**Kick-off: small steering servo for model trucks**

Our customer is a brand that sells 1:16 and 1:12 trucks and spares online. Its buyers strip plastic-geared servos on rocks, and each one comes back by post. It wants a digital micro servo with metal gears, supplied with a steering lever.

**Volume and price.** 100,000 a year. It will sell at about €20, so it may cost us €7 packed.

**Performance at 6 V**
- 0.34 N m at stall, drawing about 7 W.
- 60° in 0.11 s, unloaded.
- Hold 0.5 kg continuously at 21 mm lever radius. The lever also needs shorter radii for the link's M2.5 ball stud.
- At least 160° of travel, and no more than 3° of free play at the shaft.
- It must also run on 4.8 V.

**What it must fit**
- A chassis window of 29.5 x 13.5 mm; it may be tilted in.
- Two chassis fixings 34.7 mm apart, using open-ended 4.3 mm holes with 2.1 mm entries.
- No more than 22 mm below the mounting face, and 22 mm above it with the lever on.
- Other makers' levers: the usual 25-tooth shaft, 5.9 mm across, with an M2.5 centre screw.
- Receivers with three 0.64 mm square pins at 2.54 mm pitch, sending pulses centred on 1520 µs.

**Handling.** At most 25 g with lever and lead. It travels in a small bag and must survive a 1 m drop. Buyers pull servos out by the lead, so a 10 N tug must do no harm. Trucks run outdoors in dust; no water rating is asked. A jammed wheel must not burn the servo out.

**Our shop.** We are a moulding and small-parts maker. Our gear hob goes no finer than module 0.3, and we cannot grind bores of 1 mm or less.

---

## What the steering link does to the servo

1. **Load cases.** The train chosen below stalls at 0.39 N m on 6 V, more than the 0.34 N m asked. That is 19 N at 21 mm. A buyer who uses a 14.4 mm hole gets 27 N, so the shaft is sized for 27 N. The lasting load is 0.5 x 9.81 x 0.021 = 0.103 N m. The speed of 60° in 0.11 s is 91 rpm.

2. **Width governs the layout.** The window allows a case of 28 x 13 mm, with 0.25 mm free on each long side. Walls of 1 mm leave 26 x 11 mm inside.

## Getting the torque out of an 11 mm wide room

3. **Motor.** A round 12 mm motor does not fit. A flatted N20 is 12 x 10 x 15 mm and does. A coreless motor would respond faster, but the price favours a brushed iron-core one. It runs at 25,000 rpm free and gives 2.1 mN m/A.

4. **Ratio.** With lead and bridge the circuit has 5.1 Ω, so stall current is 6/5.1 = 1.18 A. Less 0.1 A idling, that gives 2.26 mN m. At 92 % a stage over four stages, torque needs at least 0.34/(0.00226 x 0.716) = 210:1. Speed allows at most 25,000/91 = 275:1. I choose 244:1.

5. **Four stages.** Three equal stages need about 6.2:1 each. With a 10-tooth pinion at module 0.2, that wheel is 12.4 mm across, too wide for the room. Four stages of 10:52, 12:50, 11:51 and 14:34 keep every wheel to 10.64 mm or less. The tightest clears the side walls by 0.13 mm.

6. **A folded train.** One pin per gear, in a row, would put 25.8 mm between motor and output axes, which fills the case before any radius is counted. Instead the first and third gears share a middle pin, and the second turns on a pin above the motor. Motor to output is then 13.4 mm.

7. **How the gears are made.** Hobbing at module 0.3 gives 34 teeth in a 10.6 mm wheel. Four stages of 34:10 reach only 134:1. The first three stages therefore use module 0.2, and each wheel with its pinion is metal injection moulded in one piece. This also suits the price at 100,000 a year. The small bores are sized before hardening, as we cannot grind them.

8. **Tooth strength.** The last mesh carries 0.39/0.0051 = 76 N on a 2.1 mm face. Bending is about 76/(2.1 x 0.3 x 0.35) = 345 MPa, beyond plastics, and contact pressure is about 1,660 MPa. The compound gears are case-hardened 16MnCr5. The output gear is stainless 420 at 50 HRC.

9. **Pins held at both ends.** The 0.98 mm middle pin sees about 1,030 MPa in bending at stall. Held only in the deck it would see over 4,000 MPa. Its far end therefore sits in the top cover, which takes 80 N on 0.98 x 1.85 mm, or 44 MPa.

10. **Free play.** Play near the output counts most at the lever, so the backlash in the teeth falls from 0.05 mm at the motor to 0.025 mm at the output. Backlash alone gives about 0.5° at the shaft. Bores and seats should bring it to about 1.8°.

## A shaft that takes the knocks

11. **Bearings.** The upper bearing must pass over the 5.9 mm spline, hence a 6 x 10 x 2.5 mm ball bearing. Mesh and link together load it with about 115 N, against a static rating of about 200 N. The lower end sees about 47 N on 2.5 x 2 mm, or 9 MPa. A sintered bronze bush takes that and saves a second ball bearing.

12. **End stops.** A lug moulded under the output wheel meets two blocks on the deck at ±95°. A pressed pin would be another part and operation, and would stand unsupported; the lug is joined to the shaft along its height. The controller stops at ±90°.

13. **Position sensing.** A flatted stub turns a 270° carbon potentiometer directly. A magnetic sensor would not wear, but it costs more.

14. **Jammed wheels.** After 2 s at stall the controller limits the motor to 0.4 A. That leaves (0.4 - 0.1) x 2.1 x 244 x 0.716 = 110 mN m, just above the lasting load, with 0.4² x 4.8 = 0.8 W in the winding.

## Case, lead and lever

15. **Where to split the case.** Two halves split lengthwise would cut every bearing and pin seat in two. Level seams at 5.8 and 19 mm keep each seat whole, and give access to the gears from above and the electronics from below. The ears belong to the top cover, so the ball bearing's share of the link force reaches the chassis without crossing a seam.

16. **Case material.** The shell is about 5 g in PA6-GF30. In aluminium it would weigh about twice that, use up the mass allowance and need machining.

17. **Lead.** The three-core lead is to be bonded into a soft grommet; the bond is not in the model yet. The inner flange then bears on the end wall and takes a pull before the solder does. Two wires run to the motor and three to the potentiometer; none crosses a moving joint.

18. **Lever.** The aluminium arm has M2.5 holes at 14.4, 17.7 and 21 mm. It is packed loose, so nothing on the shaft takes a blow in the post.

## Making

- Top cover, middle case, bottom cover: injection moulded PA6-GF30 with 0.5° draft on the main walls.
- Three compound gears: metal injection moulded, sized in the bore, case-hardened.
- Output gear: metal injection moulded, drilled, tapped, hardened, ground on both journals.
- Arm: milled from bar, grooved, broached, tumbled, anodised.
- Grommet: moulded TPE. Label and foam pad: die-cut.
- Control board: two-layer FR4, parts on both sides.
- Bought: motor with pinion, potentiometer, bearing, bush, pins, screws, plug, lead and wires, tie.

## Assembly and service

1. Press the bush into the middle case.
2. Slide the first gear sideways under the tower roof, then push in both pins.
3. Push in the motor from below and glue it.
4. Add the second and third gears, then the output gear with its bearing pressed on.
5. Fit the top cover and turn the case over, with the spline held at neutral.
6. Glue in the potentiometer; fit the soldered board and grommet.
7. Close the bottom cover with its foam pad and drive four 1.4 x 23 mm screws.
8. Store neutral and both ends through the lead, then test. Stick on the label, tie the lead and pack the arm.

The same four screws open the servo for service. The motor and potentiometer are glued.

## Check against the brief

- **Stall torque:** met by calculation, 0.39 N m at 6 V.
- **Speed:** not shown. 60° takes 0.098 s at free speed, which leaves 0.012 s for run-up and gear drag. These must be worked out from the rotor's inertia; if they need more, the ratio must come down.
- **4.8 V:** runs, at about 0.31 N m, and 0.13 s for 60° at free speed.
- **Power:** met, 6 x 1.18 = 7.1 W.
- **Holding 0.5 kg:** torque met at standstill, where friction helps: 0.103/(244 x 0.0021) = 0.20 A of the 0.4 A allowed. Moving the load has only 7 % in hand, on an assumed 92 % a stage, which must be measured; temperature to be tested.
- **Jammed wheel:** to be tested.
- **Travel:** met, 180° for 160°.
- **Free play:** to be tested; estimated at up to 2.5° over a lot.
- **Window and fixings:** met, 28 x 13 mm in 29.5 x 13.5 mm; 4.3 mm holes with 2.1 mm entries at 34.7 mm. The grommet stands 3.3 mm proud, so that end goes in first, tilted.
- **Height:** met, 19.5 mm below the mounting face and 19.6 mm above, of 22 mm each.
- **Mass:** met on an estimate of 19.3 g; to be weighed, as the volumes of the parts suggest 2 to 3 g more, still under 25 g.
- **Lever, plug and signal:** met, 25 teeth 5.9 mm across with M2.5; sockets for 0.64 mm pins at 2.54 mm; 1520 µs at neutral.
- **Drop, lead pull and dust:** to be tested.
- **Cost:** not costed; to be added up against €7 before release. The iron-core motor, carbon potentiometer, single ball bearing and moulded gears serve it.

Weak spots still open: seams and shaft have no seals, and the ball bearing needs shields or a seal against dust. There is no overload clutch, so a hard wheel strike goes straight into the last two meshes. Its torque must be worked out against their teeth, and the customer must be asked whether the trucks have a servo saver; if not, the lever needs one.

design.py (build123d, millimetres) builds the pieces and their assembly, and ends with product, the parts list, where each made piece names the folder of its shop programs. Its other words: bodies: what moves as one, the first standing still; joins: how the copies of a body hold; joints: a tree, each at 0 in the pose drawn; stops: copies that meet at the end of a range; couples: gears, screws, belts and cables; cables: drawn only; order: each copy with the way it comes from, and how far; show: about six seconds of the product at work; beside: lies by the product; in_place: wound, tied or threaded where it sits; yearly: how many are made in a year; spec: the ratings, loads, sizes and flows of such a product; drives: what moves each axis; tools: tool points with their payload; tolerances: datums, sizes and fits that matter, by piece. Part 1 of 2:

FILE: design.py
"""Digital micro servo with metal gears, 17.5 g, 0.34 N m, and its aluminium arm."""
from math import acos, asin, atan2, cos, degrees, pi, radians, sin, tan
from typing import NamedTuple

from build123d import *


class Gear(NamedTuple):
    """Involute spur teeth; thinning comes off their thickness, bottom and top are the heights of their faces in the case."""

    module: float
    teeth: int
    shift: float
    thinning: float
    bottom: float
    top: float
    addendum: float = 1

    @property
    def pitch_r(self):
        return self.module * self.teeth / 2

    @property
    def tip_r(self):
        return self.pitch_r + self.module * (self.addendum + self.shift)

    @property
    def root_r(self):
        return self.tip_r - 2.25 * self.module

    @property
    def face(self):
        return self.top - self.bottom


# Case. Its three pieces share one origin, the middle of the bottom face; X runs toward the lead.
CASE_L, CASE_W, CORNER_R = 28, 13, 0.6
WALL = 1
DRAFT = 0.5
LOW_SEAM, HIGH_SEAM, SEAM_EDGE = 5.8, 19, 0.12
PLAY = 0.05  # a side, in lips and pockets
LIP_H, LIP_T, LIP_INSET, LIP_TAPER = 0.65, 0.5, 0.55, 4
SIDE_LIP_L, END_LIP_L = 20, 5
FLOOR_R = 0.25  # between the bottom cover's floor and walls

# Top cover. The ears suit a chassis window of 29.5 x 13.5, which the servo enters grommet first.
EAR_SPAN, EAR_T, EAR_R, EAR_BLEND = 40, 1.6, 0.7, 0.35
EAR_PITCH, EAR_HOLE, EAR_SLOT = 34.7, 4.3, 2.1
SHOULDER_Z, RAMP_X, RAMP_DROP = 26.3, -5, 2
PAD_Z, PAD_R, PAD_EDGE = 26.6, 0.4, 0.2
PAD_FOOT, PAD_TOP = (-13.3, -4.7, 12.6), (-12.3, -5.3, 11.6)  # from x, to x, width
LABEL_L, LABEL_W, LABEL_R, LABEL_T = 6.2, 10.8, 0.9, 0.1
LABEL_GAP = 0.1
HOOD_X, HOOD_Z, HOOD_BEVEL, HOOD_BEVEL_W, HOOD_BLEND = -0.3, 28.8, 0.6, 1.1, 0.25
DOME_R, DOME_BLEND, DOME_RISE = 4.1, 2, 0.1
PIP_D, PIP_H = 2.4, 0.45
RING_D, RING_H = 8.6, 0.4
SHAFT_HOLE = 6.2

# Case screws: thread-forming, their heads in the corners of the bottom cover
SCREW_D, SCREW_L, HEAD_D, HEAD_H = 1.4, 23, 2.7, 1.16
SCREW_X, SCREW_Y = 12.4, 4.9
RECESS_R, RECESS_H = 1.45, 0.7
SCREW_HOLE, PILOT_D, PILOT_DEPTH, POST_R = 1.6, 1.15, 5.3, 1.6
PILOT_POINT, PILOT_TIP_D = 0.9, 0.3  # the pilot holes end in a cone like the screws, which leaves a wall under the ramp
STAND = HEAD_H - RECESS_H  # the servo stands on the screw heads

# Gear train, 244:1
# Wheel and pinion are one injection-moulded steel piece with a sized bore, as module 0.2 is too fine for the hob
# The bores are too fine to grind, and are sized before hardening, which moves them by 0.001
# The backlash, 0.05 at the motor to 0.025 at the output, comes off the wheels; with the play of bores and seats it lets the output rock about 1.8 degrees
# The hardened pinions have shortened tips with a land of 0.4 modules or more, and a rim of 1.2 tooth depths round the bore
# Each stack floats 0.2 on its pin, and at either end of that float the wheels pass each other by 0.15
PRESSURE_ANGLE, SHORT_TIP = 20, 0.95
MOTOR_PINION = Gear(0.2, 10, 0.4, 0, 18.2, 19.15, SHORT_TIP)
FIRST_WHEEL = Gear(0.2, 52, -0.4, 0.05, 18.4, 19)
FIRST_PINION = Gear(0.2, 12, 0.5, -0.01, 20.3, 21.65, SHORT_TIP)
SECOND_WHEEL = Gear(0.2, 50, -0.5, 0.06, 20.75, 21.35)
SECOND_PINION = Gear(0.2, 11, 0.5, -0.015, SECOND_WHEEL.top, 23.3, SHORT_TIP)
THIRD_WHEEL = Gear(0.2, 51, -0.5, 0.055, 21.7, 23.1)
THIRD_PINION = Gear(0.3, 14, 0.3, 0, THIRD_WHEEL.top, 25.6, SHORT_TIP)
OUTPUT_WHEEL = Gear(0.3, 34, -0.3, 0.025, 23.45, 25.55)
OUTPUT_X = 7
MIDDLE_X = OUTPUT_X - OUTPUT_WHEEL.pitch_r - THIRD_PINION.pitch_r
MOTOR_X = MIDDLE_X - FIRST_WHEEL.pitch_r - MOTOR_PINION.pitch_r  # the rear pin stands over the motor
CUP_D, CUP_BORE, CUP_Z = 6, 4.4, 19.5  # hollow hub of the first wheel
MIDDLE_BORE, REAR_BORE, PIN_PLAY = 1, 0.8, 0.02  # the gears run greased; each pin is shut in between two blind seats of its own size
MIDDLE_PIN_D, MIDDLE_PIN_Z, MIDDLE_PIN_L = MIDDLE_BORE - PIN_PLAY, 17.9, 10
REAR_PIN_D, REAR_PIN_Z, REAR_PIN_L = REAR_BORE - PIN_PLAY, 19.75, 5.5
END_FLOAT, OUTPUT_FLOAT, BORE_EDGE = 0.1, 0.15, 0.05

# Limits (under, over) of the bores and moulded seats that carry the gear train
GEAR_BORE_FIT, PIN_SEAT_FIT, MOTOR_SEAT_FIT = [0, 0.02], [-0.02, 0.04], [-0.02, 0.05]
BUSH_SEAT_FIT, BEARING_SEAT_FIT = [-0.02, 0.055], [-0.03, 0.065]
SEAT_ZONE = 0.1  # for the axes of pins and motor, from the output's seat

# Output gear
SPLINE_TEETH, SPLINE_D, SPLINE_ROOT, SPLINE_LAND = 25, 5.9, 5.3, 0.12
SPLINE_TOP, SPLINE_NOSE = 33.5, (0.45, 0.7)  # its rounded end: across, along
CENTRE_THREAD, CENTRE_PITCH, CENTRE_SINK = 2.5, 0.45, 3
CENTRE_DEPTH, CENTRE_CORED = 4.5, 6
BEARING_BORE, BEARING_D, BEARING_W, BEARING_Z = 6, 10, 2.5, 25.7  # MR106
RACE_T, COLLAR_D, SHANK_D, JOURNAL_PRESS = 0.6, 7, 3.2, 0.004
BUSH_BORE, BUSH_D, BUSH_L, BUSH_PLAY = 2.5, 4.5, 2, 0.03
STUB_D, STUB_FLAT, STUB_LEAD, STUB_Z, STUB_FLAT_TOP = 2, 0.6, 0.3, 13, 15.7  # turns the potentiometer
LUG_T, LUG_R, LUG_Z = 1.2, 4.5, 18.8  # stop lug, moulded on in place of a pressed pin
TRAVEL, STOP_ANGLE = 90, 95  # each way from neutral: what the controller allows, and where the lug meets its blocks

# Middle case, inside
DECK_Z, DECK_TOP = 17.4, 18.2
TOWER_R, TOWER_CEILING, TOWER_NOSE = 3, 19.35, 1.25
GEAR_ROOM, GEAR_SLIDE = 0.15, 0.5  # the first gear slides under the tower's roof
PIN_BOSS_D, BUSH_BOSS_D = 2.8, 6.4
STOP_Y, STOP_HEEL, STOP_TOP = 2.8, 2.7, 21.1
BUSH_PRESS = 0.04  # it is also shut in, between its shoulder and the output's shank
POCKET_WALL, GLUE_GAP, BACKING_GAP, POT_KEY_PLAY = 1, 0.2, 0.2, 0.02
RIB_T, RIB_Y, RIB_XS = 0.8, 4.6, (5.6, 9.2)
LEDGE_Y = 4.9  # the bottom cover's ledges keep outside the board's parts

# Motor N20 and potentiometer
MOTOR_D, MOTOR_FLATS, MOTOR_L = 12, 10, 15
MOTOR_BOSS_D, MOTOR_BOSS_H, MOTOR_TAIL_D, MOTOR_TAIL_H = 4, 0.6, 5, 1
MOTOR_SHAFT_D, PINION_PRESS = 1, 0.02
MOTOR_TAG_X, MOTOR_TAG_W, MOTOR_TAG_T, MOTOR_TAG_L = 4, 1.8, 0.4, 1.5  # an N20's tags lie on the long axis of its end cap; they come cropped
TAG_WELL_L, TAG_WELL_W, TAG_WELL_H = 3.5, 2.2, 0.4  # in the bottom cover's floor, for the tags and their solder
MOTOR_PAD_Y = 4  # the pads reach in under the motor's flats
POT_D, POT_FLATS, POT_H, POT_TOP, POT_LIP = 9.5, 8.6, 3.4, 15.6, 0.3
POT_ROTOR_D, POT_ROTOR_H, POT_FLOAT = 3.4, 2.5, 0.1  # the rotor floats sideways, and so follows the stub
POT_GRIP = 0.09  # the rotor's flat is sprung, and takes up all lash on the stub
POT_TAG_Y, POT_TAG_PITCH, POT_TAG_L = 3.3, 1.5, 1

# Grommet, lead and board
CORE_D, WIRE_D = 1.2, 0.6
LEAD_Z = 4.6
FLANGE_W, FLANGE_H, FLANGE_T = 5.8, 3.8, 1.1
NOSE_L, NOSE_ROOT, NOSE_TIP = 2.2, (5.1, 3), (4.8, 2.4)
NOTCH_W, NOTCH_H, INNER_FLANGE_T = 4.8, 2 * (LOW_SEAM - LEAD_Z), 0.8
NECK_SQUEEZE = 0.25
BOARD_T, BOARD_W, BOARD_TOP = 0.8, 10.6, LEAD_Z - CORE_D / 2
BOARD_X0, BOARD_X1, TONGUE_X, TONGUE_W, BOARD_R = 0.3, 10.6, 12, 6, 0.6
LEAD_PAD_X, LEAD_PAD_PITCH = 9.9, 1.5
MOTOR_WIRE_X, WIRE_Y, POT_WIRE_X, WIRE_HOLE = 1.5, 3.9, 6.7, 0.6
FOAM_X, FOAM_L, FOAM_W, FOAM_R, FOAM_T = 6.5, 8, 8, 1, 2  # the board's parts squeeze it by a third

# Plug: JR pattern, three sockets at 2.54 for 0.64 square pins
PLUG_L, PLUG_W, PLUG_H, PLUG_PITCH = 14, 7.8, 2.6, 2.54
PLUG_KEY, PLUG_KEY_L = 0.7, 9.5
CAVITY_W, CAVITY_H, PLUG_NOSE, PLUG_PIN = 1.9, 1.7, 1, 0.64
PLUG_WINDOW, LANCE_L, LANCE_GAP = (8.6, 11), 2.8, 0.35
CONTACT_W, CONTACT_X = 1.5, 3

# Twist tie
TIE_SPAN, TIE_H, TIE_W, TIE_T, TIE_TWIST_D = 6.2, 4.4, 2.6, 0.2, 1.7
TIE_TAILS = ((-172, 9.5), (8, 4.5))  # heading, length

# Arm
HUB_D, HUB_H = 8.4, 7.5
WEB_END_D, WEB_T, TIP_D, TIP_RISE = 9, 2.5, 4.2, 1.5
ARM_REACH, ARM_HOLE_PITCH, ARM_HOLES, ARM_THREAD, ARM_SINK = 21, 3.3, 3, 2.5, 2.9
WINDOW_X, WINDOW_W, WINDOW_R = (5.3, 10.7), (5.4, 4), 1.4
SOCKET_PLAY, SOCKET_BORE, SOCKET_LEAD = 0.01, 5.4, 0.2  # the anodising takes up the play: it is a push fit
SOCKET_DEPTH, RELIEF_D, RELIEF_W = 3.9, 6.3, 0.9  # the broach runs out into the relief groove
ARM_RECESS_D, ARM_RECESS_H, ARM_BORE = 6.2, 2.4, 2.9
ARM_EDGE, ARM_EDGE_FROM, ARM_EDGE_TO = 0.15, 8.2, 11.7  # the web's chamfers run out before the hub, and before the pad
ARM_SCREW_L, ARM_SCREW_HEAD_D, ARM_SCREW_HEAD_H = 5, 5, 2.1  # ISO 7045 M2.5, with a locking patch on its thread

ARM_AT, ARM_HEADING = (-31.45, -19.4), -77.5
PLUG_AT, PLUG_HEADING, PLUG_NOSE_UP, PLUG_ROLL = (23.9, -25.2, 4.7), 18, 7, -4
TIE_AT, TIE_HEADING = (13.4, -27.9), 3
ARM_SCREW_AT = (3, 12)

LEAD_RUN = [
    (21.5, 0.7, 5.4, -35), (26, 0.9, 5.1, -75), (30.5, -0.8, 4.3, -90), (34.3, -5.8, 3.2, -90), (35.3, -11.5, 2.2, -90),
    (33, -17, 1.7, -50), (28, -20.8, 1.2, 0), (22, -23.7, 1.7, 55), (17, -25.2, 1.9, 90), (11, -25.5, 1.9, 90),
    (3.4, -25.3, 1.9, 90), (-3, -26.3, 1.9, 90), (-7.6, -28.4, 1.9, 90), (-9.7, -31.8, 1.9, 90), (-7.6, -34.7, 1.9, 90),
    (-3.5, -35, 1.9, 90), (2, -34, 1.9, 90), (8, -31.6, 1.9, 90), (13.5, -30, 1.9, 90), (22.7, -29.7, 1.9, 90),
    (30, -29.3, 1.9, 90), (36.5, -28.9, 1.9, 90), (38, -28.1, 1.9, 90), (36.5, -27.4, 1.9, 90), (30, -27.9, 1.9, 90),
    (22.6, -28.3, 1.9, 90), (13.5, -28.6, 1.9, 90), (8.5, -29.8, 1.9, 90), (2.5, -32, 1.9, 90), (-3.3, -33.4, 1.9, 90),
    (-6.6, -33.3, 1.9, 90), (-8, -31.6, 1.9, 90), (-6.5, -29.3, 1.9, 90), (-2.4, -27.6, 1.9, 90), (3.8, -26.7, 1.9, 90),
    (11, -26.9, 1.9, 90), (16, -26.8, 2, 90), (20.3, -26.2, 3.6, 45),
]

UP, DOWN = [0, 0, 1], [0, 0, -1]
ON_FLOOR = (Align.CENTER, Align.CENTER, Align.MIN)
FROM_TOP = (Align.CENTER, Align.CENTER, Align.MAX)
FROM_LEFT = (Align.MIN, Align.CENTER)
CORNERS = [(sx, sy) for sx in (-1, 1) for sy in (-1, 1)]
SCREW_PLACES = [(sx * SCREW_X, sy * SCREW_Y) for sx, sy in CORNERS]
ARM_HOLE_XS = [ARM_REACH - k * ARM_HOLE_PITCH for k in range(ARM_HOLES)]
MOTOR_WIRE_HOLES = [(MOTOR_WIRE_X, side * WIRE_Y) for side in (-1, 1)]
POT_WIRE_HOLES = [(POT_WIRE_X + k * POT_TAG_PITCH, WIRE_Y) for k in (-1, 0, 1)]
LABEL_X = (PAD_TOP[0] + PAD_TOP[1]) / 2
RING_Z = HOOD_Z + RING_H
TOWER_TOP, PIN_BOSS_TOP = SECOND_WHEEL.bottom - END_FLOAT, CUP_Z - END_FLOAT / 2
BOARD_Z = BOARD_TOP - BOARD_T
MOTOR_Z = DECK_Z - MOTOR_L
FOOT_Z, SHANK_Z = DECK_TOP - BUSH_L - 0.25, DECK_TOP + OUTPUT_FLOAT
WAIST_Z = (LOW_SEAM + HIGH_SEAM) / 2


def level(z):
    return Plane.XY.offset(z)


def polar(r, angle):
    return r * cos(angle), r * sin(angle)


def gear_outline(gear):
    """Involute teeth with fully rounded roots, the first on +X."""
    alpha, step = radians(PRESSURE_ANGLE), 2 * pi / gear.teeth
    base_r = gear.pitch_r * cos(alpha)
    thickness = gear.module * (pi / 2 + 2 * gear.shift * tan(alpha)) - gear.thinning
    involute = lambda a: tan(a) - a
    pressure = lambda r: acos(min(base_r / r, 1))
    half = lambda r: thickness / (2 * gear.pitch_r) + involute(alpha) - involute(pressure(r))
    # One arc joins two neighbouring flanks and touches the root circle
    low_r = gear.root_r + 0.4 * gear.module
    gap = step / 2 - half(low_r)
    foot_r = gear.root_r + low_r * gap * tan(pi / 4 - (gap + pressure(low_r)) / 2)
    radii = [foot_r + (gear.tip_r - foot_r) * k / 4 for k in range(5)]
    with BuildLine(mode=Mode.PRIVATE) as tooth:
        for side in (-1, 1):
            Spline(*[polar(r, side * half(r)) for r in radii])
        ThreePointArc(*[polar(gear.tip_r, side * half(gear.tip_r)) for side in (-1, 0, 1)])
        ThreePointArc(polar(foot_r, half(foot_r)), polar(gear.root_r, step / 2), polar(foot_r, step - half(foot_r)))
    with BuildSketch() as outline:
        make_face([edge.rotate(Axis.Z, degrees(k * step)) for k in range(gear.teeth) for edge in tooth.edges()])
    return outline.sketch


def spline_points(play=0):
    """Corners of the 25T serration, the first tooth on +X; play widens it for the socket."""
    step = 2 * pi / SPLINE_TEETH
    tip_r, root_r = SPLINE_D / 2 + play, SPLINE_ROOT / 2 + play
    tip, root = SPLINE_LAND / SPLINE_D, SPLINE_LAND / SPLINE_ROOT
    tooth = [(root_r, root - step / 2), (tip_r, -tip), (tip_r, tip), (root_r, step / 2 - root)]
    return [polar(r, k * step + a) for k in range(SPLINE_TEETH) for r, a in tooth]


def case_outline(inset=0):
    with BuildSketch() as outline:
        RectangleRounded(CASE_L - 2 * inset, CASE_W - 2 * inset, max(CORNER_R - inset, 0.3))
    return outline.sketch


def corner_patches(r):
    """The four corners of the case, out from a radius r round each screw."""
    with BuildSketch() as patches:
        with Locations([(sx * (SCREW_X + r), sy * (SCREW_Y + r)) for sx, sy in CORNERS]):
            RectangleRounded(4 * r, 4 * r, r)
    return patches.sketch


def room_outline(inset=WALL):
    """The inside of the case, between its walls and screw posts."""
    with BuildSketch() as room:
        Rectangle(CASE_L - 2 * inset, CASE_W - 2 * inset)
        add(corner_patches(POST_R), mode=Mode.SUBTRACT)
        fillet([v for v in room.vertices() if abs(v.X) > CASE_L / 2 - inset - 0.01 or abs(v.Y) > CASE_W / 2 - inset - 0.01], 0.3)
    return room.sketch


def lip_outline(ends, play=0, inward=0):
    """Lips along both sides and the given ends; with play, the rebate that takes them."""
    t = LIP_T + play + inward
    with BuildSketch() as lips:
        with Locations([(0, side * (CASE_W / 2 - LIP_INSET + play - t / 2)) for side in (-1, 1)]):
            Rectangle(SIDE_LIP_L + 2 * play, t)
        with Locations([(end * (CASE_L / 2 - LIP_INSET + play - t / 2), 0) for end in ends]):
            Rectangle(t, END_LIP_L + 2 * play)
    return lips.sketch


def flatted_round(d, flats):
    with BuildSketch() as outline:
        Circle(d / 2)
        Rectangle(2 * d, flats, mode=Mode.INTERSECT)
    return outline.sketch


def d_section(d, flat):
    """A round with one flat, at that distance from its axis."""
    with BuildSketch() as outline:
        Circle(d / 2)
        with Locations((flat, 0)):
            Rectangle(d, 2 * d, align=FROM_LEFT, mode=Mode.SUBTRACT)
    return outline.sketch


def drafted(outline, z0, z1, angle=DRAFT):
    """The outline, extruded from height z0 to z1; its sides lean in by the angle as they go."""
    plane = Plane((0, 0, z0), z_dir=(0, 0, z1 - z0))
    with BuildPart() as body:
        with BuildSketch(level(z0)):
            add(outline)
        extrude(amount=z1 - z0)
    sides = lambda solid: [f for f in solid.faces() if abs(f.normal_at().Z) < 0.01]
    return [solid.draft(sides(solid), plane, angle) for solid in body.solids()]


def revolved(profile):
    """A turned body from its (radius, z) corners."""
    with BuildPart() as body:
        with BuildSketch(Plane.XZ):
            Polygon(*profile, align=None)
        revolve(axis=Axis.Z)
    return body.part


def lead_in(d, z, way, size=0.15):
    """Cone for the mouth, at height z, of a hole that runs up (way 1) or down (way -1)."""
    return revolved([(0, z), (d / 2 + size, z), (d / 2 - size, z + 2 * way * size), (0, z + 2 * way * size)])


def edges_at(builder, z):
    """The edges that lie level at that height."""
    return [e for e in builder.edges() if all(abs((e @ t).Z - z) < 0.001 for t in (0, 0.5, 1))]


def ears():
    """Both ears, with the blends that run into the end walls."""
    top = HIGH_SEAM + EAR_T
    wall_x = CASE_L / 2 - (EAR_T + EAR_BLEND) * tan(radians(DRAFT))
    with BuildPart() as plate:
        with BuildSketch(level(HIGH_SEAM)):
            RectangleRounded(EAR_SPAN, CASE_W, EAR_R)
        extrude(amount=EAR_T + EAR_BLEND, taper=DRAFT)
        with BuildSketch(Plane.XZ):
            with Locations([(end * (wall_x + EAR_SPAN / 2), top + EAR_SPAN / 2) for end in (-1, 1)]):
                RectangleRounded(EAR_SPAN, EAR_SPAN, EAR_BLEND + 0.05)
        extrude(amount=CASE_W, both=True, mode=Mode.SUBTRACT)
        with BuildSketch(level(HIGH_SEAM)):
            with GridLocations(EAR_PITCH, 0, 2, 1):
                Circle(EAR_HOLE / 2)
            with GridLocations(EAR_SPAN, 0, 2, 1):
                Rectangle(EAR_SPAN - EAR_PITCH, EAR_SLOT)
        extrude(amount=2 * EAR_T, taper=-DRAFT, mode=Mode.SUBTRACT)
    return plate.part


def cover_skin():
    """The top cover's outside, still solid."""
    ramp_slope = RAMP_DROP / (RAMP_X + CASE_L / 2)
    pad_foot_z = SHOULDER_Z - RAMP_DROP
    lean = (HOOD_Z - HOOD_BEVEL - HIGH_SEAM) * tan(radians(DRAFT))
    with BuildSketch() as hood:
        with Locations((HOOD_X, 0)):
            Rectangle(CASE_L / 2 - HOOD_X + 0.1, CASE_W + 0.2, align=FROM_LEFT)
        with Locations((MIDDLE_X, 0)):
            Circle(DOME_R)
        fillet([v for v in hood.vertices() if abs(v.X - HOOD_X) < 0.01 and abs(v.Y) < DOME_R + 0.01], DOME_BLEND)
    with BuildPart() as skin:
        # Low part, with its ramp toward the motor end
        with BuildSketch(Plane.XZ):
            Polygon((-CASE_L, HIGH_SEAM), (CASE_L, HIGH_SEAM), (CASE_L, SHOULDER_Z), (RAMP_X, SHOULDER_Z), (-CASE_L / 2 - 1, pad_foot_z - ramp_slope), align=None)
        extrude(amount=CASE_W, both=True)
        # Hood over the output gear and the middle pin
        with BuildSketch(level(SHOULDER_Z)):
            add(hood.sketch)
        extrude(amount=HOOD_Z - HOOD_BEVEL - lean - SHOULDER_Z, taper=DRAFT)
        extrude(skin.faces().sort_by(Axis.Z)[-1], amount=HOOD_BEVEL + lean, taper=degrees(atan2(HOOD_BEVEL_W, HOOD_BEVEL)))
        fillet([e for e in edges_at(skin, SHOULDER_Z) if RAMP_X + 0.1 < e.center().X < CASE_L and abs(e.center().Y) < CASE_W - 0.1], HOOD_BLEND)
        with BuildSketch(level(HIGH_SEAM)):
            add(case_outline())
        extrude(amount=RING_Z - HIGH_SEAM, taper=DRAFT, mode=Mode.INTERSECT)
        # Label pad
        for z, (x0, x1, w) in ((pad_foot_z, PAD_FOOT), (PAD_Z, PAD_TOP)):
            with BuildSketch(level(z)), Locations((x0, 0)):
                RectangleRounded(x1 - x0, w, PAD_R, align=FROM_LEFT)
        loft(ruled=True)
        fillet([e for e in edges_at(skin, PAD_Z) if e.center().X < RAMP_X], PAD_EDGE)
        with BuildSketch(level(PAD_Z)), Locations((LABEL_X, 0)):
            RectangleRounded(LABEL_L + 2 * LABEL_GAP, LABEL_W + 2 * LABEL_GAP, LABEL_R + LABEL_GAP)
        extrude(amount=-LABEL_T, mode=Mode.SUBTRACT)
        # Crown and pip over the middle pin, ring round the output
        crown_r = DOME_R - HOOD_BEVEL_W - 0.25
        with Locations((MIDDLE_X, 0, HOOD_Z)):
            Cone(crown_r, crown_r - DOME_RISE, DOME_RISE, align=ON_FLOOR)
        with Locations((MIDDLE_X, 0, HOOD_Z + DOME_RISE)):
            Cylinder(PIP_D / 2, PIP_H, align=ON_FLOOR)
        fillet(skin.edges().sort_by(Axis.Z)[-1], PIP_H - 0.1)
        with Locations((OUTPUT_X, 0, HOOD_Z)):
            Cylinder(RING_D / 2, RING_H, align=ON_FLOOR)
        fillet(skin.edges().filter_by(GeomType.CIRCLE).filter_by_position(Axis.Z, RING_Z - 0.01, RING_Z + 0.01), RING_H / 2)
        add(ears())
    return skin.part


def cover_room():
    """What the top cover's core leaves free for the gears."""
    ceiling = SHOULDER_Z - WALL
    with BuildSketch() as under_label, Locations((LABEL_X + WALL / 2, 0)):
        RectangleRounded(LABEL_L - WALL / 2, LABEL_W - 2 * WALL - 0.2, 2 * WALL)
    with BuildSketch() as under_dome:
        with Locations((MIDDLE_X, 0)):
            Circle(DOME_R - WALL)
        with Locations((MIDDLE_X, 0)):
            Rectangle(DOME_R, 2 * DOME_R, align=FROM_LEFT, mode=Mode.SUBTRACT)
    with BuildSketch() as under_hood:
        add(room_outline())
        with Locations((HOOD_X + WALL, 0)):
            Rectangle(CASE_L, CASE_W, align=FROM_LEFT, mode=Mode.INTERSECT)
    with BuildPart() as room:
        add(drafted(room_outline(), HIGH_SEAM, ceiling))
        add(drafted(under_hood.sketch, HIGH_SEAM, BEARING_Z))
        with BuildSketch(Plane.XZ):
            Polygon((RAMP_X, ceiling), (-CASE_L / 2, ceiling), (-CASE_L / 2, ceiling - RAMP_DROP), align=None)
        extrude(amount=CASE_W, both=True, mode=Mode.SUBTRACT)
        add(drafted(under_label.sketch, ceiling - RAMP_DROP, ceiling, 2 * DRAFT))
        add(drafted(under_dome.sketch, ceiling, HOOD_Z - WALL, 2 * DRAFT))
        with Locations((MIDDLE_X, 0, ceiling)):
            Cylinder(THIRD_PINION.tip_r + 2 * GEAR_ROOM, BEARING_Z - ceiling, align=ON_FLOOR)
        add(drafted(lip_outline((-1, 1), PLAY, LIP_T), HIGH_SEAM, HIGH_SEAM + LIP_H + 3 * PLAY))
    return room.part


def make_top_cover():
    bearing_top = BEARING_Z + BEARING_W
    with BuildPart() as cover:
        add(cover_skin())
        add(cover_room(), mode=Mode.SUBTRACT)
        # Seats of the two gear pins
        for x, d, mouth, roof, end in (
            (MIDDLE_X, MIDDLE_PIN_D, THIRD_PINION.top + END_FLOAT, HOOD_Z, MIDDLE_PIN_Z + MIDDLE_PIN_L),
            (MOTOR_X, REAR_PIN_D, SECOND_PINION.top + END_FLOAT, SHOULDER_Z, REAR_PIN_Z + REAR_PIN_L),
        ):
            with Locations((x, 0, mouth)):
                Cone(PIN_BOSS_D / 2, PIN_BOSS_D / 2 + 0.1, roof - WALL / 2 - mouth, align=ON_FLOOR)
                Cylinder(d / 2, end + 0.2 - mouth, align=ON_FLOOR, mode=Mode.SUBTRACT)
                add(lead_in(d, 0, 1, 0.25), mode=Mode.SUBTRACT)
        # Push seat for the MR106 bearing, relieved over its inner ring
        seat_r, relief_r = BEARING_D / 2, BEARING_D / 2 - RACE_T - 0.2
        with Locations((OUTPUT_X, 0)):
            add(revolved([(0, BEARING_Z), (seat_r + 0.3, BEARING_Z), (seat_r, BEARING_Z + 0.3), (seat_r, bearing_top), (relief_r, bearing_top), (relief_r - 0.2, bearing_top + 0.2), (SHAFT_HOLE / 2 + 0.02, bearing_top + 0.2), (SHAFT_HOLE / 2, RING_Z), (0, RING_Z)]), mode=Mode.SUBTRACT)
        # Pilot holes for the case screws
        with Locations([(x, y, HIGH_SEAM) for x, y in SCREW_PLACES]):
            add(revolved([(0, 0), (PILOT_D / 2, 0), (PILOT_D / 2, PILOT_DEPTH - PILOT_POINT), (PILOT_TIP_D / 2, PILOT_DEPTH), (0, PILOT_DEPTH)]), mode=Mode.SUBTRACT)
            add(lead_in(PILOT_D, 0, 1), mode=Mode.SUBTRACT)
    return cover.part


def rib_outline(xs, reach, edge=RIB_Y):
    """Ribs on both side walls, from their inner edge out to reach."""
    with BuildSketch() as ribs:
        with Locations([(x, side * (edge + reach) / 2) for x in xs for side in (-1, 1)]):
            Rectangle(RIB_T, reach - edge)
    return ribs.sketch


def motor_pocket(play):
    with BuildSketch() as pocket, Locations((MOTOR_X, 0)):
        add(flatted_round(MOTOR_D + play, MOTOR_FLATS + play))
    return pocket.sketch


def electronics_bay():
    """What the middle case's core leaves free for potentiometer and wires."""
    inset = WALL + (HIGH_SEAM - LOW_SEAM) * tan(radians(DRAFT))
    pot_z = POT_TOP - POT_H
    with BuildSketch() as bay:
        add(room_outline(inset))
        with Locations((MOTOR_X + MOTOR_D / 2 + POCKET_WALL + GLUE_GAP / 2, 0)):
            Rectangle(CASE_L, CASE_W, align=FROM_LEFT, mode=Mode.INTERSECT)
    with BuildSketch() as ring:
        with Locations((OUTPUT_X - POT_D / 2 - POCKET_WALL, 0)):
            Rectangle(CASE_L, CASE_W, align=FROM_LEFT)
        chamfer(ring.vertices().group_by(Axis.X)[0], POT_D / 2 - POCKET_WALL / 2)
        Rectangle(OUTPUT_X, 2 * (CASE_W / 2 - POT_D / 2 + POCKET_WALL / 2), align=FROM_LEFT)
    with BuildSketch() as pocket, Locations((OUTPUT_X, 0)):
        add(flatted_round(POT_D + GLUE_GAP, POT_FLATS + POT_KEY_PLAY))
    with BuildPart() as room:
        add(drafted(bay.sketch, LOW_SEAM, DECK_Z))
        add(drafted(ring.sketch, pot_z, DECK_Z, -DRAFT), mode=Mode.SUBTRACT)
        add(drafted(pocket.sketch, DECK_Z, pot_z, -DRAFT))
        add(drafted(pocket.sketch, pot_z + 0.6, pot_z, -25))
        with Locations((OUTPUT_X, 0, POT_TOP)):
            Cone(BUSH_BOSS_D / 2, BUSH_BOSS_D / 2 + PLAY, DECK_Z - POT_TOP, align=ON_FLOOR, mode=Mode.SUBTRACT)
    return room.part


def make_middle_case():
    swept_r = FIRST_WHEEL.tip_r + GEAR_ROOM
    bush_z = DECK_TOP - BUSH_L
    with BuildSketch() as tower:
        with Locations((MOTOR_X, 0)):
            Circle(TOWER_R)
        with Locations((MIDDLE_X, 0)):
            Circle(swept_r, mode=Mode.SUBTRACT)
    with BuildSketch() as roof, Locations((MOTOR_X, 0)):
        Circle(MOTOR_BOSS_D / 2 + PLAY)
        with Locations((TOWER_NOSE, 0)):
            Rectangle(TOWER_R, 2 * TOWER_R, align=FROM_LEFT, mode=Mode.SUBTRACT)
    with BuildPart() as case:
        add(drafted(case_outline(), HIGH_SEAM, LOW_SEAM))
        chamfer(edges_at(case, LOW_SEAM) + edges_at(case, HIGH_SEAM), SEAM_EDGE)
        # Pockets for potentiometer and motor, and the gear well over the deck
        add(electronics_bay(), mode=Mode.SUBTRACT)
        add(drafted(motor_pocket(GLUE_GAP), DECK_Z, LOW_SEAM, -DRAFT), mode=Mode.SUBTRACT)
        add(drafted(room_outline(), HIGH_SEAM, DECK_TOP), mode=Mode.SUBTRACT)
        # Lips of both seams, and ribs that keep the board down
        add(drafted(lip_outline((-1, 1), inward=WALL - LIP_INSET - LIP_T), HIGH_SEAM, HIGH_SEAM + LIP_H, LIP_TAPER))
        add(drafted(lip_outline((-1,)), LOW_SEAM, LOW_SEAM - LIP_H, LIP_TAPER))
        add(drafted(rib_outline(RIB_XS, CASE_W / 2 - WALL - PLAY), BOARD_TOP, POT_TOP - POT_H, -DRAFT))
        # Tower for the rear pin; under its roof, a push seat centres the motor's boss
        add(drafted(tower.sketch, DECK_TOP, TOWER_TOP))
        with Locations((MOTOR_X, 0, DECK_Z)):
            Cylinder(MOTOR_BOSS_D / 2, TOWER_CEILING - DECK_Z, align=ON_FLOOR, mode=Mode.SUBTRACT)
            add(lead_in(MOTOR_BOSS_D, 0, 1), mode=Mode.SUBTRACT)
        add(drafted(roof.sketch, TOWER_CEILING, TOWER_TOP))
        # Seats of the gear pins
        with Locations((MIDDLE_X, 0, DECK_TOP)):
            Cone(PIN_BOSS_D / 2, PIN_BOSS_D / 2 - PLAY, PIN_BOSS_TOP - DECK_TOP, align=ON_FLOOR)
        for x, d, floor, mouth in ((MIDDLE_X, MIDDLE_PIN_D, MIDDLE_PIN_Z, PIN_BOSS_TOP), (MOTOR_X, REAR_PIN_D, REAR_PIN_Z, TOWER_TOP)):
            with Locations((x, 0, floor)):
                Cylinder(d / 2, mouth - floor, align=ON_FLOOR, mode=Mode.SUBTRACT)
                add(lead_in(d, mouth - floor, -1, 0.1), mode=Mode.SUBTRACT)
        # Seat of the output bush
        seat_r, way_r = (BUSH_D - BUSH_PRESS) / 2, BUSH_BORE / 2 + 0.15
        with Locations((OUTPUT_X, 0)):
            add(revolved([(0, POT_TOP), (way_r, POT_TOP), (way_r, bush_z), (seat_r, bush_z), (seat_r, DECK_TOP - 0.3), (seat_r + 0.15, DECK_TOP), (0, DECK_TOP)]), mode=Mode.SUBTRACT)
        # Two blocks that stop the output's lug, tied to walls and lips
        lug_t = LUG_T - 2 * (OUTPUT_WHEEL.bottom - DECK_TOP) * tan(radians(DRAFT))
        for top, width in ((STOP_TOP, CASE_W - 2 * WALL - 2 * PLAY), (HIGH_SEAM + LIP_H, CASE_W - 2 * LIP_INSET - LIP_T)):
            with BuildSketch(mode=Mode.PRIVATE) as blocks:
                with Locations((STOP_HEEL, 0)):
                    Rectangle(OUTPUT_X - LUG_T / 2 - STOP_HEEL, width, align=FROM_LEFT)
                with Locations([Location((OUTPUT_X, 0), side * STOP_ANGLE) for side in (-1, 1)]):
                    Rectangle(CASE_W, lug_t, align=FROM_LEFT, mode=Mode.SUBTRACT)
                Rectangle(CASE_L, 2 * STOP_Y, mode=Mode.SUBTRACT)
                with Locations((MIDDLE_X + GEAR_SLIDE, 0)):
                    Circle(swept_r, mode=Mode.SUBTRACT)
            add(drafted(blocks.sketch, DECK_TOP, top))
        # Screw holes, cored from both ends
        with Locations(SCREW_PLACES):
            add(revolved([(0, LOW_SEAM), (SCREW_HOLE / 2 + 0.06, LOW_SEAM), (SCREW_HOLE / 2, WAIST_Z), (SCREW_HOLE / 2 + 0.06, HIGH_SEAM), (0, HIGH_SEAM)]), mode=Mode.SUBTRACT)
    return case.part


def make_bottom_cover():
    with BuildSketch() as notch, Locations((CASE_L / 2, 0)):
        Rectangle(4 * WALL, NOTCH_W)
    with BuildSketch() as wells, Locations([(MOTOR_X + side * MOTOR_TAG_X, 0) for side in (-1, 1)]):
        SlotOverall(TAG_WELL_L, TAG_WELL_W, rotation=90)
    with BuildPart() as room:
        add(drafted(room_outline(), LOW_SEAM, WALL))
        fillet(edges_at(room, WALL), FLOOR_R)
    with BuildPart() as cover:
        add(drafted(case_outline(), LOW_SEAM, 0))
        fillet(cover.edges().group_by(Axis.Z)[0], 0.25)
        # Corner recesses for the screw heads, notch for the grommet
        add(drafted(corner_patches(RECESS_R), RECESS_H, 0, -3), mode=Mode.SUBTRACT)
        add(drafted(notch.sketch, LOW_SEAM, LOW_SEAM - NOTCH_H), mode=Mode.SUBTRACT)
        # Room inside, widened for the motor beside the screw posts, and the rebate
        add(room.part, mode=Mode.SUBTRACT)
        add(drafted(motor_pocket(GLUE_GAP + 2 * PLAY), LOW_SEAM, WALL), mode=Mode.SUBTRACT)
        add(drafted(lip_outline((-1,), PLAY, LIP_T), LOW_SEAM, LOW_SEAM - LIP_H - 3 * PLAY), mode=Mode.SUBTRACT)
        # Wells under the motor's tags
        add(drafted(wells.sketch, WALL, WALL - TAG_WELL_H, 20), mode=Mode.SUBTRACT)
        # Ledges and end stops for the board, and pads that catch the motor if its glue fails
        add(drafted(rib_outline(RIB_XS, (CASE_W - WALL) / 2, LEDGE_Y), WALL, BOARD_Z - BACKING_GAP))
        add(drafted(rib_outline([BOARD_X0 - PLAY - RIB_T / 2], (CASE_W - WALL) / 2), WALL, BOARD_TOP))
        add(drafted(rib_outline([MOTOR_X], (CASE_W - WALL) / 2, MOTOR_PAD_Y), WALL, MOTOR_Z - BACKING_GAP))
        with Locations([(x, y, RECESS_H) for x, y in SCREW_PLACES]):
            Cone(SCREW_HOLE / 2, SCREW_HOLE / 2 + PLAY, LOW_SEAM - RECESS_H, align=ON_FLOOR, mode=Mode.SUBTRACT)
    return cover.part


def toothed(gear, turn=0, base=0):
    """The teeth at their height over base."""
    with BuildPart() as teeth:
        with BuildSketch(level(gear.bottom - base)):
            add(gear_outline(gear), rotation=turn)
        extrude(amount=gear.face)
    return teeth.part


def pin_bore(d, bottom, top, stock):
    """A through hole with a lead-in at each end; stock is left in it for sizing."""
    mouth_r, r, edge = d / 2 + BORE_EDGE, d / 2 - stock, BORE_EDGE + stock
    return revolved([(0, bottom), (mouth_r, bottom), (r, bottom + edge), (r, top - edge), (mouth_r, top), (0, top)])


def make_first_gear(stock=0):
    """Its hollow hub passes over the middle pin's boss; z = 0 is under the wheel."""
    base = FIRST_WHEEL.bottom
    with BuildPart() as gear:
        add(toothed(FIRST_WHEEL, 180 / FIRST_WHEEL.teeth, base))
        Cone(CUP_D / 2, CUP_D / 2 - PLAY, FIRST_PINION.bottom - base, align=ON_FLOOR)
        add(toothed(FIRST_PINION, 180 / FIRST_PINION.teeth, base))
        Cone(CUP_BORE / 2 + PLAY, CUP_BORE / 2, CUP_Z - base, align=ON_FLOOR, mode=Mode.SUBTRACT)
        add(pin_bore(MIDDLE_BORE, CUP_Z - base, FIRST_PINION.top - base, stock), mode=Mode.SUBTRACT)
    return gear.part


def compound_gear(wheel, pinion, bore, stock, turn=0):
    """A wheel with its pinion on top; z = 0 is under the wheel."""
    with BuildPart() as gear:
        add(toothed(wheel, base=wheel.bottom))
        add(toothed(pinion, turn, wheel.bottom))
        add(pin_bore(bore, 0, pinion.top - wheel.bottom, stock), mode=Mode.SUBTRACT)
    return gear.part


def make_second_gear(stock=0):
    return compound_gear(SECOND_WHEEL, SECOND_PINION, REAR_BORE, stock)


def make_third_gear(stock=0):
    return compound_gear(THIRD_WHEEL, THIRD_PINION, MIDDLE_BORE, stock, 180 / THIRD_PINION.teeth)


def output_body(stock=0):
    """The output gear without its holes; stock is left on the two journals. z as in the case."""
    stub_r, foot_r, journal_r = STUB_D / 2, (BUSH_BORE - BUSH_PLAY) / 2 + stock, (BEARING_BORE + JOURNAL_PRESS) / 2 + stock
    spline_r, journal_top, (across, along) = SPLINE_D / 2, BEARING_Z + BEARING_W, SPLINE_NOSE
    with BuildPart() as spline:
        with BuildSketch(level(RING_Z)):
            Polygon(*spline_points(), align=None)
        extrude(amount=SPLINE_TOP - RING_Z)
        with BuildSketch(Plane.XZ):
            with BuildLine():
                nose = RadiusArc((spline_r - across, SPLINE_TOP), (spline_r + 0.02, SPLINE_TOP - along), along + across)
                Polyline(nose @ 1, (SPLINE_D, SPLINE_TOP), nose @ 0)
            make_face()
        revolve(axis=Axis.Z, mode=Mode.SUBTRACT)
    with BuildSketch() as lug:
        RectangleRounded(LUG_R, LUG_T, 0.2, align=FROM_LEFT)
    with BuildPart() as body:
        # Potentiometer stub, lower journal, shank, collar and bearing journal
        add(revolved([
            (0, STUB_Z), (stub_r - STUB_LEAD, STUB_Z), (stub_r, STUB_Z + STUB_LEAD), (stub_r, FOOT_Z),
            (foot_r - 0.15, FOOT_Z), (foot_r, FOOT_Z + 0.15), (foot_r, SHANK_Z),
            (SHANK_D / 2, SHANK_Z), (SHANK_D / 2 + PLAY, OUTPUT_WHEEL.bottom),
            (COLLAR_D / 2, OUTPUT_WHEEL.bottom), (COLLAR_D / 2, BEARING_Z),
            (journal_r, BEARING_Z), (journal_r, journal_top), (spline_r + 0.01, journal_top + 0.3), (spline_r + 0.01, RING_Z), (0, RING_Z),
        ]))
        # The stub's flat, with a ramp that turns the potentiometer's rotor into line
        with BuildSketch(Plane.XZ):
            Polygon((STUB_FLAT - STUB_LEAD, STUB_Z), (STUB_D, STUB_Z), (STUB_D, STUB_FLAT_TOP), (STUB_FLAT, STUB_FLAT_TOP), (STUB_FLAT, STUB_Z + 2 * STUB_LEAD), align=None)
        extrude(amount=STUB_D, both=True, mode=Mode.SUBTRACT)
        add(toothed(OUTPUT_WHEEL))
        add(drafted(lug.sketch, OUTPUT_WHEEL.bottom, LUG_Z))
        add(spline.part)
    return body.part


def make_output_gear():
    core_r, thread_r = (CENTRE_THREAD - CENTRE_PITCH) / 2, CENTRE_THREAD / 2
    with BuildPart() as gear:
        add(output_body())
        # M2.5 for the arm screw
        with Locations((0, 0, SPLINE_TOP)):
            Cylinder(core_r, CENTRE_CORED, align=FROM_TOP, mode=Mode.SUBTRACT)
            Cylinder(thread_r, CENTRE_DEPTH, align=FROM_TOP, mode=Mode.SUBTRACT)
        add(lead_in(CENTRE_THREAD, SPLINE_TOP, -1, CENTRE_SINK / 2 - thread_r), mode=Mode.SUBTRACT)
    return gear.part


def arm_outline():
    """The web: two rounds and their tangents."""
    slant = asin((WEB_END_D - TIP_D) / 2 / ARM_REACH)
    (x0, y0), (x1, y1) = polar(WEB_END_D / 2, pi / 2 - slant), polar(TIP_D / 2, pi / 2 - slant)
    with BuildSketch() as outline:
        with BuildLine():
            ThreePointArc((x0, y0), (-WEB_END_D / 2, 0), (x0, -y0))
            Line((x0, -y0), (ARM_REACH + x1, -y1))
            ThreePointArc((ARM_REACH + x1, -y1), (ARM_REACH + TIP_D / 2, 0), (ARM_REACH + x1, y1))
            Line((ARM_REACH + x1, y1), (x0, y0))
        make_face()
    return outline.sketch


def window_outline():
    (x0, x1), (w0, w1) = WINDOW_X, WINDOW_W
    with BuildSketch() as window:
        Polygon((x0, -w0 / 2), (x1, -w1 / 2), (x1, w1 / 2), (x0, w0 / 2), align=None)
        fillet(window.vertices(), WINDOW_R)
    return window.sketch


def web_chamfer(z, way, x0, x1):
    """What a chamfer takes off the web's outline between x0 and x1, on the face at z that looks up (way 1) or down (-1)."""
    with BuildPart() as web:
        with BuildSketch(level(z)):
            add(arm_outline())
        extrude(amount=-way * WEB_T)
        chamfer(edges_at(web, z), ARM_EDGE)
    with BuildPart() as swarf:
        with BuildSketch(level(z)), Locations((x0, 0)):
            Rectangle(x1 - x0, 2 * WEB_END_D, align=FROM_LEFT)
        extrude(amount=-way * 2 * ARM_EDGE)
        add(web.part, mode=Mode.SUBTRACT)
    return swarf.part


def make_arm():
    """z = 0 is the mouth of the socket."""
    web_z, tip_z = HUB_H - WEB_T, HUB_H + TIP_RISE
    with BuildPart() as arm:
        with BuildSketch(level(web_z)):
            add(arm_outline())
            add(window_outline(), mode=Mode.SUBTRACT)
        extrude(amount=WEB_T + TIP_RISE)
        # All but the pad at the tip is stepped down
        with BuildSketch(level(HUB_H)):
            Rectangle(2 * (ARM_REACH + TIP_D), 2 * WEB_END_D)
            with Locations((ARM_HOLE_XS[-1] - TIP_D / 2, 0)):
                SlotOverall(ARM_REACH, TIP_D, align=FROM_LEFT, mode=Mode.SUBTRACT)
        extrude(amount=TIP_RISE, mode=Mode.SUBTRACT)
        Cylinder(HUB_D / 2, web_z, align=ON_FLOOR)
        chamfer(arm.edges().group_by(Axis.Z)[0] + arm.edges().group_by(Axis.Z)[-1], ARM_EDGE)
        chamfer([e for e in edges_at(arm, HUB_H) if WINDOW_X[0] - 0.1 < e.center().X < WINDOW_X[1] + 0.1 and abs(e.center().Y) < WINDOW_W[0] / 2], ARM_EDGE)
        add([web_chamfer(HUB_H, 1, -WEB_END_D, ARM_EDGE_TO), web_chamfer(web_z, -1, ARM_EDGE_FROM, ARM_REACH + TIP_D)], mode=Mode.SUBTRACT)
        # Socket for the 25T servo spline; the broach's chips break off in the relief groove, and leave the floor clean
        with BuildSketch():
            Circle(SOCKET_BORE / 2)
            Polygon(*spline_points(SOCKET_PLAY), align=None)
        extrude(amount=SOCKET_DEPTH, mode=Mode.SUBTRACT)
        with Locations((0, 0, SOCKET_DEPTH)):
            Cylinder(RELIEF_D / 2, RELIEF_W, align=FROM_TOP, mode=Mode.SUBTRACT)
        add(lead_in(SOCKET_BORE, 0, 1, SOCKET_LEAD), mode=Mode.SUBTRACT)
        with Locations((0, 0, HUB_H)):
            CounterBoreHole(ARM_BORE / 2, ARM_RECESS_D / 2, ARM_RECESS_H)
        add(lead_in(ARM_RECESS_D, HUB_H, -1, ARM_EDGE), mode=Mode.SUBTRACT)
        # M2.5 for the ball stud of the steering link
        with Locations([(x, 0) for x in ARM_HOLE_XS]):
            Cylinder(ARM_THREAD / 2, tip_z, align=ON_FLOOR, mode=Mode.SUBTRACT)
            for z, way in ((web_z, 1), (tip_z, -1)):
                add(lead_in(ARM_THREAD, z, way, (ARM_SINK - ARM_THREAD) / 2), mode=Mode.SUBTRACT)
    return arm.part


def lead_passage():
    """Section of the three cores, side by side along the sketch's X."""
    with BuildSketch() as passage:
        SlotOverall(3 * CORE_D, CORE_D)
    return passage.sketch

def make_grommet():
    """x = 0 is the outside of the end wall."""
    with BuildPart() as grommet:
        for x, length, w, h, r in ((0, FLANGE_T, FLANGE_W, FLANGE_H, 0.6), (0, -WALL - PLAY, NOTCH_W + NECK_SQUEEZE, NOTCH_H + NECK_SQUEEZE, 0.2), (-WALL - PLAY, -INNER_FLANGE_T, FLANGE_W, FLANGE_H, 0.6)):
            with BuildSketch(Plane.YZ.offset(x)):
                RectangleRounded(w, h, r)
            extrude(amount=length)
        fillet(grommet.edges().group_by(Axis.X)[-1], 0.3)
        for x, (w, h) in ((FLANGE_T, NOSE_ROOT), (FLANGE_T + NOSE_L, NOSE_TIP)):
            with BuildSketch(Plane.YZ.offset(x)):
                RectangleRounded(w, h, 0.5)
        loft(ruled=True)
        with BuildSketch(Plane.YZ):
            add(lead_passage())
        extrude(amount=FLANGE_T + NOSE_L, both=True, mode=Mode.SUBTRACT)
    return grommet.part


def make_label():
    with BuildPart() as label:
        with BuildSketch():
            RectangleRounded(LABEL_L, LABEL_W, LABEL_R)
        extrude(amount=LABEL_T)
    return label.part


def make_insulating_pad():
    with BuildPart() as pad:
        with BuildSketch():
            RectangleRounded(FOAM_L, FOAM_W, FOAM_R)
        extrude(amount=FOAM_T)
    return pad.part


def board_outline():
    with BuildSketch() as outline:
        with Locations((BOARD_X0, 0)):
            Rectangle(BOARD_X1 - BOARD_X0, BOARD_W, align=FROM_LEFT)
            Rectangle(TONGUE_X - BOARD_X0, TONGUE_W, align=FROM_LEFT)
        fillet(outline.vertices(), BOARD_R)
    return outline.sketch


def make_control_board():
    """Fitted upside down, its controller toward the bottom cover."""
    with BuildPart() as board:
        with BuildSketch():
            add(board_outline())
            with Locations([(x, -y) for x, y in MOTOR_WIRE_HOLES + POT_WIRE_HOLES]):
                Circle(WIRE_HOLE / 2, mode=Mode.SUBTRACT)
        extrude(amount=BOARD_T)
    return board.part


# Bought parts


def make_motor():
    """N20 can with end cap and tags; z = 0 is its front face."""
    with BuildPart() as motor:
        with BuildSketch():
            add(flatted_round(MOTOR_D, MOTOR_FLATS))
        extrude(amount=-MOTOR_L)
        chamfer(motor.edges().group_by(Axis.Z)[-1], 0.3)
        Cylinder(MOTOR_BOSS_D / 2, MOTOR_BOSS_H, align=ON_FLOOR)
        chamfer(motor.edges().sort_by(Axis.Z)[-1], 0.1)
        with Locations((0, 0, -MOTOR_L)):
            Cylinder(MOTOR_TAIL_D / 2, MOTOR_TAIL_H, align=FROM_TOP)
            with GridLocations(2 * MOTOR_TAG_X, 0, 2, 1):
                Box(MOTOR_TAG_T, MOTOR_TAG_W, MOTOR_TAG_L, align=FROM_TOP)
        with Locations((0, 0, MOTOR_BOSS_H)):
            Hole(MOTOR_SHAFT_D / 2 + 0.01, MOTOR_L)
    return motor.part


def make_motor_shaft():
    return plain_pin(MOTOR_SHAFT_D, MOTOR_PINION.top - MOTOR_Z - MOTOR_BOSS_H)


def make_motor_pinion():
    """Cut brass; the motor's maker presses it on."""
    with BuildPart() as pinion:
        add(toothed(MOTOR_PINION, base=MOTOR_PINION.bottom))
        Hole((MOTOR_SHAFT_D - PINION_PRESS) / 2)
    return pinion.part


def make_potentiometer():
    """z = 0 is its face toward the deck."""
    with BuildPart() as pot:
        with BuildSketch():
            add(flatted_round(POT_D, POT_FLATS))
        extrude(amount=-POT_H)
        chamfer(pot.edges().group_by(Axis.Z)[-1], 0.3)
        with Locations((0, POT_TAG_Y, -POT_H)), GridLocations(POT_TAG_PITCH, 0, 3, 1):
            Box(0.8, 0.3, POT_TAG_L, align=FROM_TOP)
        # The rotor's chamber, under a lip
        Hole(POT_ROTOR_D / 2 - POT_LIP, POT_LIP)
        with Locations((0, 0, -POT_LIP)):
            Cylinder(POT_ROTOR_D / 2 + POT_FLOAT, POT_ROTOR_H + 2 * PLAY, align=FROM_TOP, mode=Mode.SUBTRACT)
    return pot.part


def make_potentiometer_rotor():
    """z = 0 is its top, where the D slot has a lead-in."""
    with BuildPart() as rotor:
        with BuildSketch():
            Circle(POT_ROTOR_D / 2)
            add(d_section(STUB_D, STUB_FLAT - POT_GRIP), mode=Mode.SUBTRACT)
        extrude(amount=-POT_ROTOR_H)
        chamfer(rotor.faces().sort_by(Axis.Z)[-1].inner_wires()[0].edges(), STUB_LEAD)
    return rotor.part


def plain_pin(d, length):
    with BuildPart() as pin:
        Cylinder(d / 2, length, align=ON_FLOOR)
        chamfer(pin.edges().filter_by(GeomType.CIRCLE), d / 10)
    return pin.part


def plain_ring(bore, d, width):
    with BuildPart() as ring:
        Cylinder(d / 2, width, align=ON_FLOOR)
        Hole(bore / 2)
        chamfer(ring.edges().filter_by(GeomType.CIRCLE), 0.1)
    return ring.part


def make_middle_pin():
    return plain_pin(MIDDLE_PIN_D, MIDDLE_PIN_L)


def make_rear_pin():
    return plain_pin(REAR_PIN_D, REAR_PIN_L)


def make_bush():
    return plain_ring(BUSH_BORE, BUSH_D, BUSH_L)


def make_bearing_inner_ring():
    return plain_ring(BEARING_BORE, BEARING_BORE + 2 * RACE_T, BEARING_W)


def make_bearing_outer_ring():
    """With the balls and their cage."""
    with BuildPart() as ring:
        add(plain_ring(BEARING_D - 2 * RACE_T, BEARING_D, BEARING_W))
        with BuildSketch(level(0.3)):
            Circle(BEARING_D / 2 - RACE_T)
            Circle(BEARING_BORE / 2 + RACE_T + 0.03, mode=Mode.SUBTRACT)
        extrude(amount=BEARING_W - 0.6)
    return ring.part


def pan_screw(d, length, head_d, head_h, point):
    """Cross-recessed pan head; z = 0 is under the head."""
    with BuildPart() as screw:
        Cylinder(head_d / 2, head_h, align=ON_FLOOR)
        fillet(screw.edges().sort_by(Axis.Z)[-1], head_h / 2)
        add(revolved([(0, 0), (0, -length), (d / 2 - point / 2, -length), (d / 2, point - length), (d / 2, 0)]))
        with BuildSketch(level(head_h)):
            for turn in (0, 90):
                Rectangle(0.55 * head_d, 0.13 * head_d, rotation=turn)
        extrude(amount=-0.6 * head_h, mode=Mode.SUBTRACT)
    return screw.part


def make_case_screw():
    return pan_screw(SCREW_D, SCREW_L, HEAD_D, HEAD_H, 1)


def make_arm_screw():
    return pan_screw(CENTRE_THREAD, ARM_SCREW_L, ARM_SCREW_HEAD_D, ARM_SCREW_HEAD_H, 0.3)


def make_plug_housing():
    """x = 0 is the face where the cores enter."""
    along = (Align.MIN, Align.CENTER, Align.CENTER)
    with BuildPart() as plug:
        Box(PLUG_L, PLUG_W, PLUG_H, align=along)
        chamfer(plug.edges(), 0.12)
        # Two bevels key it in the receiver
        with BuildSketch(Plane.YZ.offset(PLUG_L)):
            with Locations([(side * PLUG_W / 2, -PLUG_H / 2) for side in (-1, 1)]):
                RegularPolygon(PLUG_KEY, 4)
        extrude(amount=-PLUG_KEY_L, mode=Mode.SUBTRACT)
        with GridLocations(0, PLUG_PITCH, 1, 3):
            Box(PLUG_L - PLUG_NOSE, CAVITY_W, CAVITY_H, align=along, mode=Mode.SUBTRACT)
            Box(PLUG_L, PLUG_PIN + 0.3, PLUG_PIN + 0.3, align=along, mode=Mode.SUBTRACT)
        with BuildSketch(Plane.YZ.offset(PLUG_L)), GridLocations(PLUG_PITCH, 0, 3, 1):
            Rectangle(CAVITY_H, CAVITY_H)
        extrude(amount=-0.4, taper=45, mode=Mode.SUBTRACT)
        # Windows, and the lances that hold the contacts
        with BuildSketch(level(PLUG_H / 2)):
            with Locations((PLUG_WINDOW[0], 0)), GridLocations(0, PLUG_PITCH, 1, 3):
                Rectangle(PLUG_WINDOW[1] - PLUG_WINDOW[0], CAVITY_W, align=FROM_LEFT)
                with Locations([(-LANCE_L, side * (CAVITY_W - LANCE_GAP) / 2) for side in (-1, 1)]):
                    Rectangle(LANCE_L, LANCE_GAP, align=FROM_LEFT)
        extrude(amount=-PLUG_H / 2, mode=Mode.SUBTRACT)
    return plug.part


def make_plug_contact():
    """Crimp barrel and box socket, with the barb that the lance catches."""
    along = (Align.MIN, Align.CENTER, Align.CENTER)
    length = PLUG_L - PLUG_NOSE - CONTACT_X
    with BuildPart() as contact:
        Box(length, CONTACT_W, CAVITY_H, align=along)
        with Locations((PLUG_WINDOW[0] - CONTACT_X, 0, CAVITY_H / 2)):
            Box(1.3, CONTACT_W, 0.35, align=(Align.MIN, Align.CENTER, Align.MIN))
        with Locations((length / 2, 0)):
            Box(length / 2, PLUG_PIN, PLUG_PIN, align=along, mode=Mode.SUBTRACT)
    return contact.part


def make_twist_tie():
    """A foil band round the folded lead, which runs along X; twisted on top, with two tails."""
    knot_y = -TIE_SPAN / 2 - TIE_TWIST_D
    with BuildPart() as tie:
        with BuildSketch(Plane.YZ), Locations((0, TIE_H / 2)):
            RectangleRounded(TIE_SPAN + 2 * TIE_T, TIE_H, 0.9)
            RectangleRounded(TIE_SPAN, TIE_H - 2 * TIE_T, 0.7, mode=Mode.SUBTRACT)
        extrude(amount=TIE_W / 2, both=True)
        with BuildSketch(Plane.XZ.offset(-knot_y), mode=Mode.PRIVATE) as strand, Locations((0, TIE_H + 0.3)):
            Ellipse(TIE_TWIST_D / 2, TIE_TWIST_D / 4)
        add(Solid.extrude_linear_with_rotation(strand.sketch.face(), (0, knot_y, TIE_H + 0.3), (0, TIE_SPAN, 0), 540))
        for (heading, length), y in zip(TIE_TAILS, (knot_y, knot_y + TIE_W / 2)):
            with BuildSketch(level(TIE_H + TIE_T)), Locations(Location((0, y), heading)):
                RectangleRounded(length, TIE_W, TIE_T, align=FROM_LEFT)
            extrude(amount=TIE_T)
    return tie.part


# Places
CASE = Pos(0, 0, STAND)
PLUG = Pos(PLUG_AT) * Rot(0, 0, PLUG_HEADING) * Rot(0, -PLUG_NOSE_UP, 0) * Rot(PLUG_ROLL, 0, 0)
ARM_LEAN = atan2(TIP_RISE, WEB_END_D / 2 + ARM_HOLE_XS[-1] - TIP_D / 2 + ARM_EDGE)
ARM = Pos(*ARM_AT, WEB_END_D / 2 * sin(ARM_LEAN)) * Rot(0, 0, ARM_HEADING) * Rot(0, -degrees(ARM_LEAN), 0) * Rot(180, 0, 0) * Pos(0, 0, -HUB_H)


def on_axis(x, z):
    return CASE * Pos(x, 0, z)


def in_case(x, y, z):
    return [x, y, z + STAND]


def lead_core(k):
    """One core from its pad on the board to its contact: -1 brown, 0 red, 1 orange."""
    way = [["case", in_case(LEAD_PAD_X, k * LEAD_PAD_PITCH, LEAD_Z), [1, 0, 0]]]
    way += [["case", in_case(CASE_L / 2 + x, k * CORE_D, LEAD_Z), [1, 0, 0]] for x in (-WALL - INNER_FLANGE_T - 0.2, FLANGE_T + NOSE_L + 0.2)]
    entry = [(PLUG * Pos(x, k * PLUG_PITCH, 0)).position for x in (-0.3, CONTACT_X)]
    middle = [Vector(way[-1][1]), *(Vector(row[:3]) for row in LEAD_RUN), PLUG.position]
    spots = [middle[0] + Vector(0, k * CORE_D, 0)]
    for before, here, after, row in zip(middle, middle[1:], middle[2:], LEAD_RUN):
        left, twist = Vector(0, 0, 1).cross(after - before).normalized(), radians(row[3])
        spots.append(here + (left * cos(twist) + Vector(0, 0, sin(twist))) * k * CORE_D)
    spots.append(entry[0])
    for before, here, after in zip(spots, spots[1:], spots[2:]):
        back, ahead = here - before, after - here
        way.append(["case", list(here), list((back.normalized() * ahead.length + ahead.normalized() * back.length).normalized())])
    return way + [["case", list(spot), list(PLUG.x_axis.direction)] for spot in entry]


def motor_wire(x, y):
    """From a tag on the end cap, along the floor, up into its hole in the board; the far tag's wire passes between the motor's tail and a pad."""
    run_z, side = BOARD_Z - 3 * WIRE_D, y / WIRE_Y
    tag_x, rise_x = MOTOR_X - side * MOTOR_TAG_X, x - (BOARD_Z - run_z)
    if side > 0:
        lane_y = (MOTOR_TAIL_D / 2 + MOTOR_PAD_Y) / 2
        bend = ["case", in_case(tag_x + lane_y - MOTOR_TAG_W / 2, lane_y, run_z), [1, 0, 0]]
    else:
        bend = ["case", in_case(tag_x, y + rise_x - tag_x, run_z), [0, side, 0]]
    return [
        ["case", in_case(tag_x, side * MOTOR_TAG_W / 2, run_z), [0, side, 0]],
        bend,
        ["case", in_case(rise_x, y, run_z), [1, 0, 0]],
        ["case", in_case(x, y, BOARD_Z), UP],
    ]
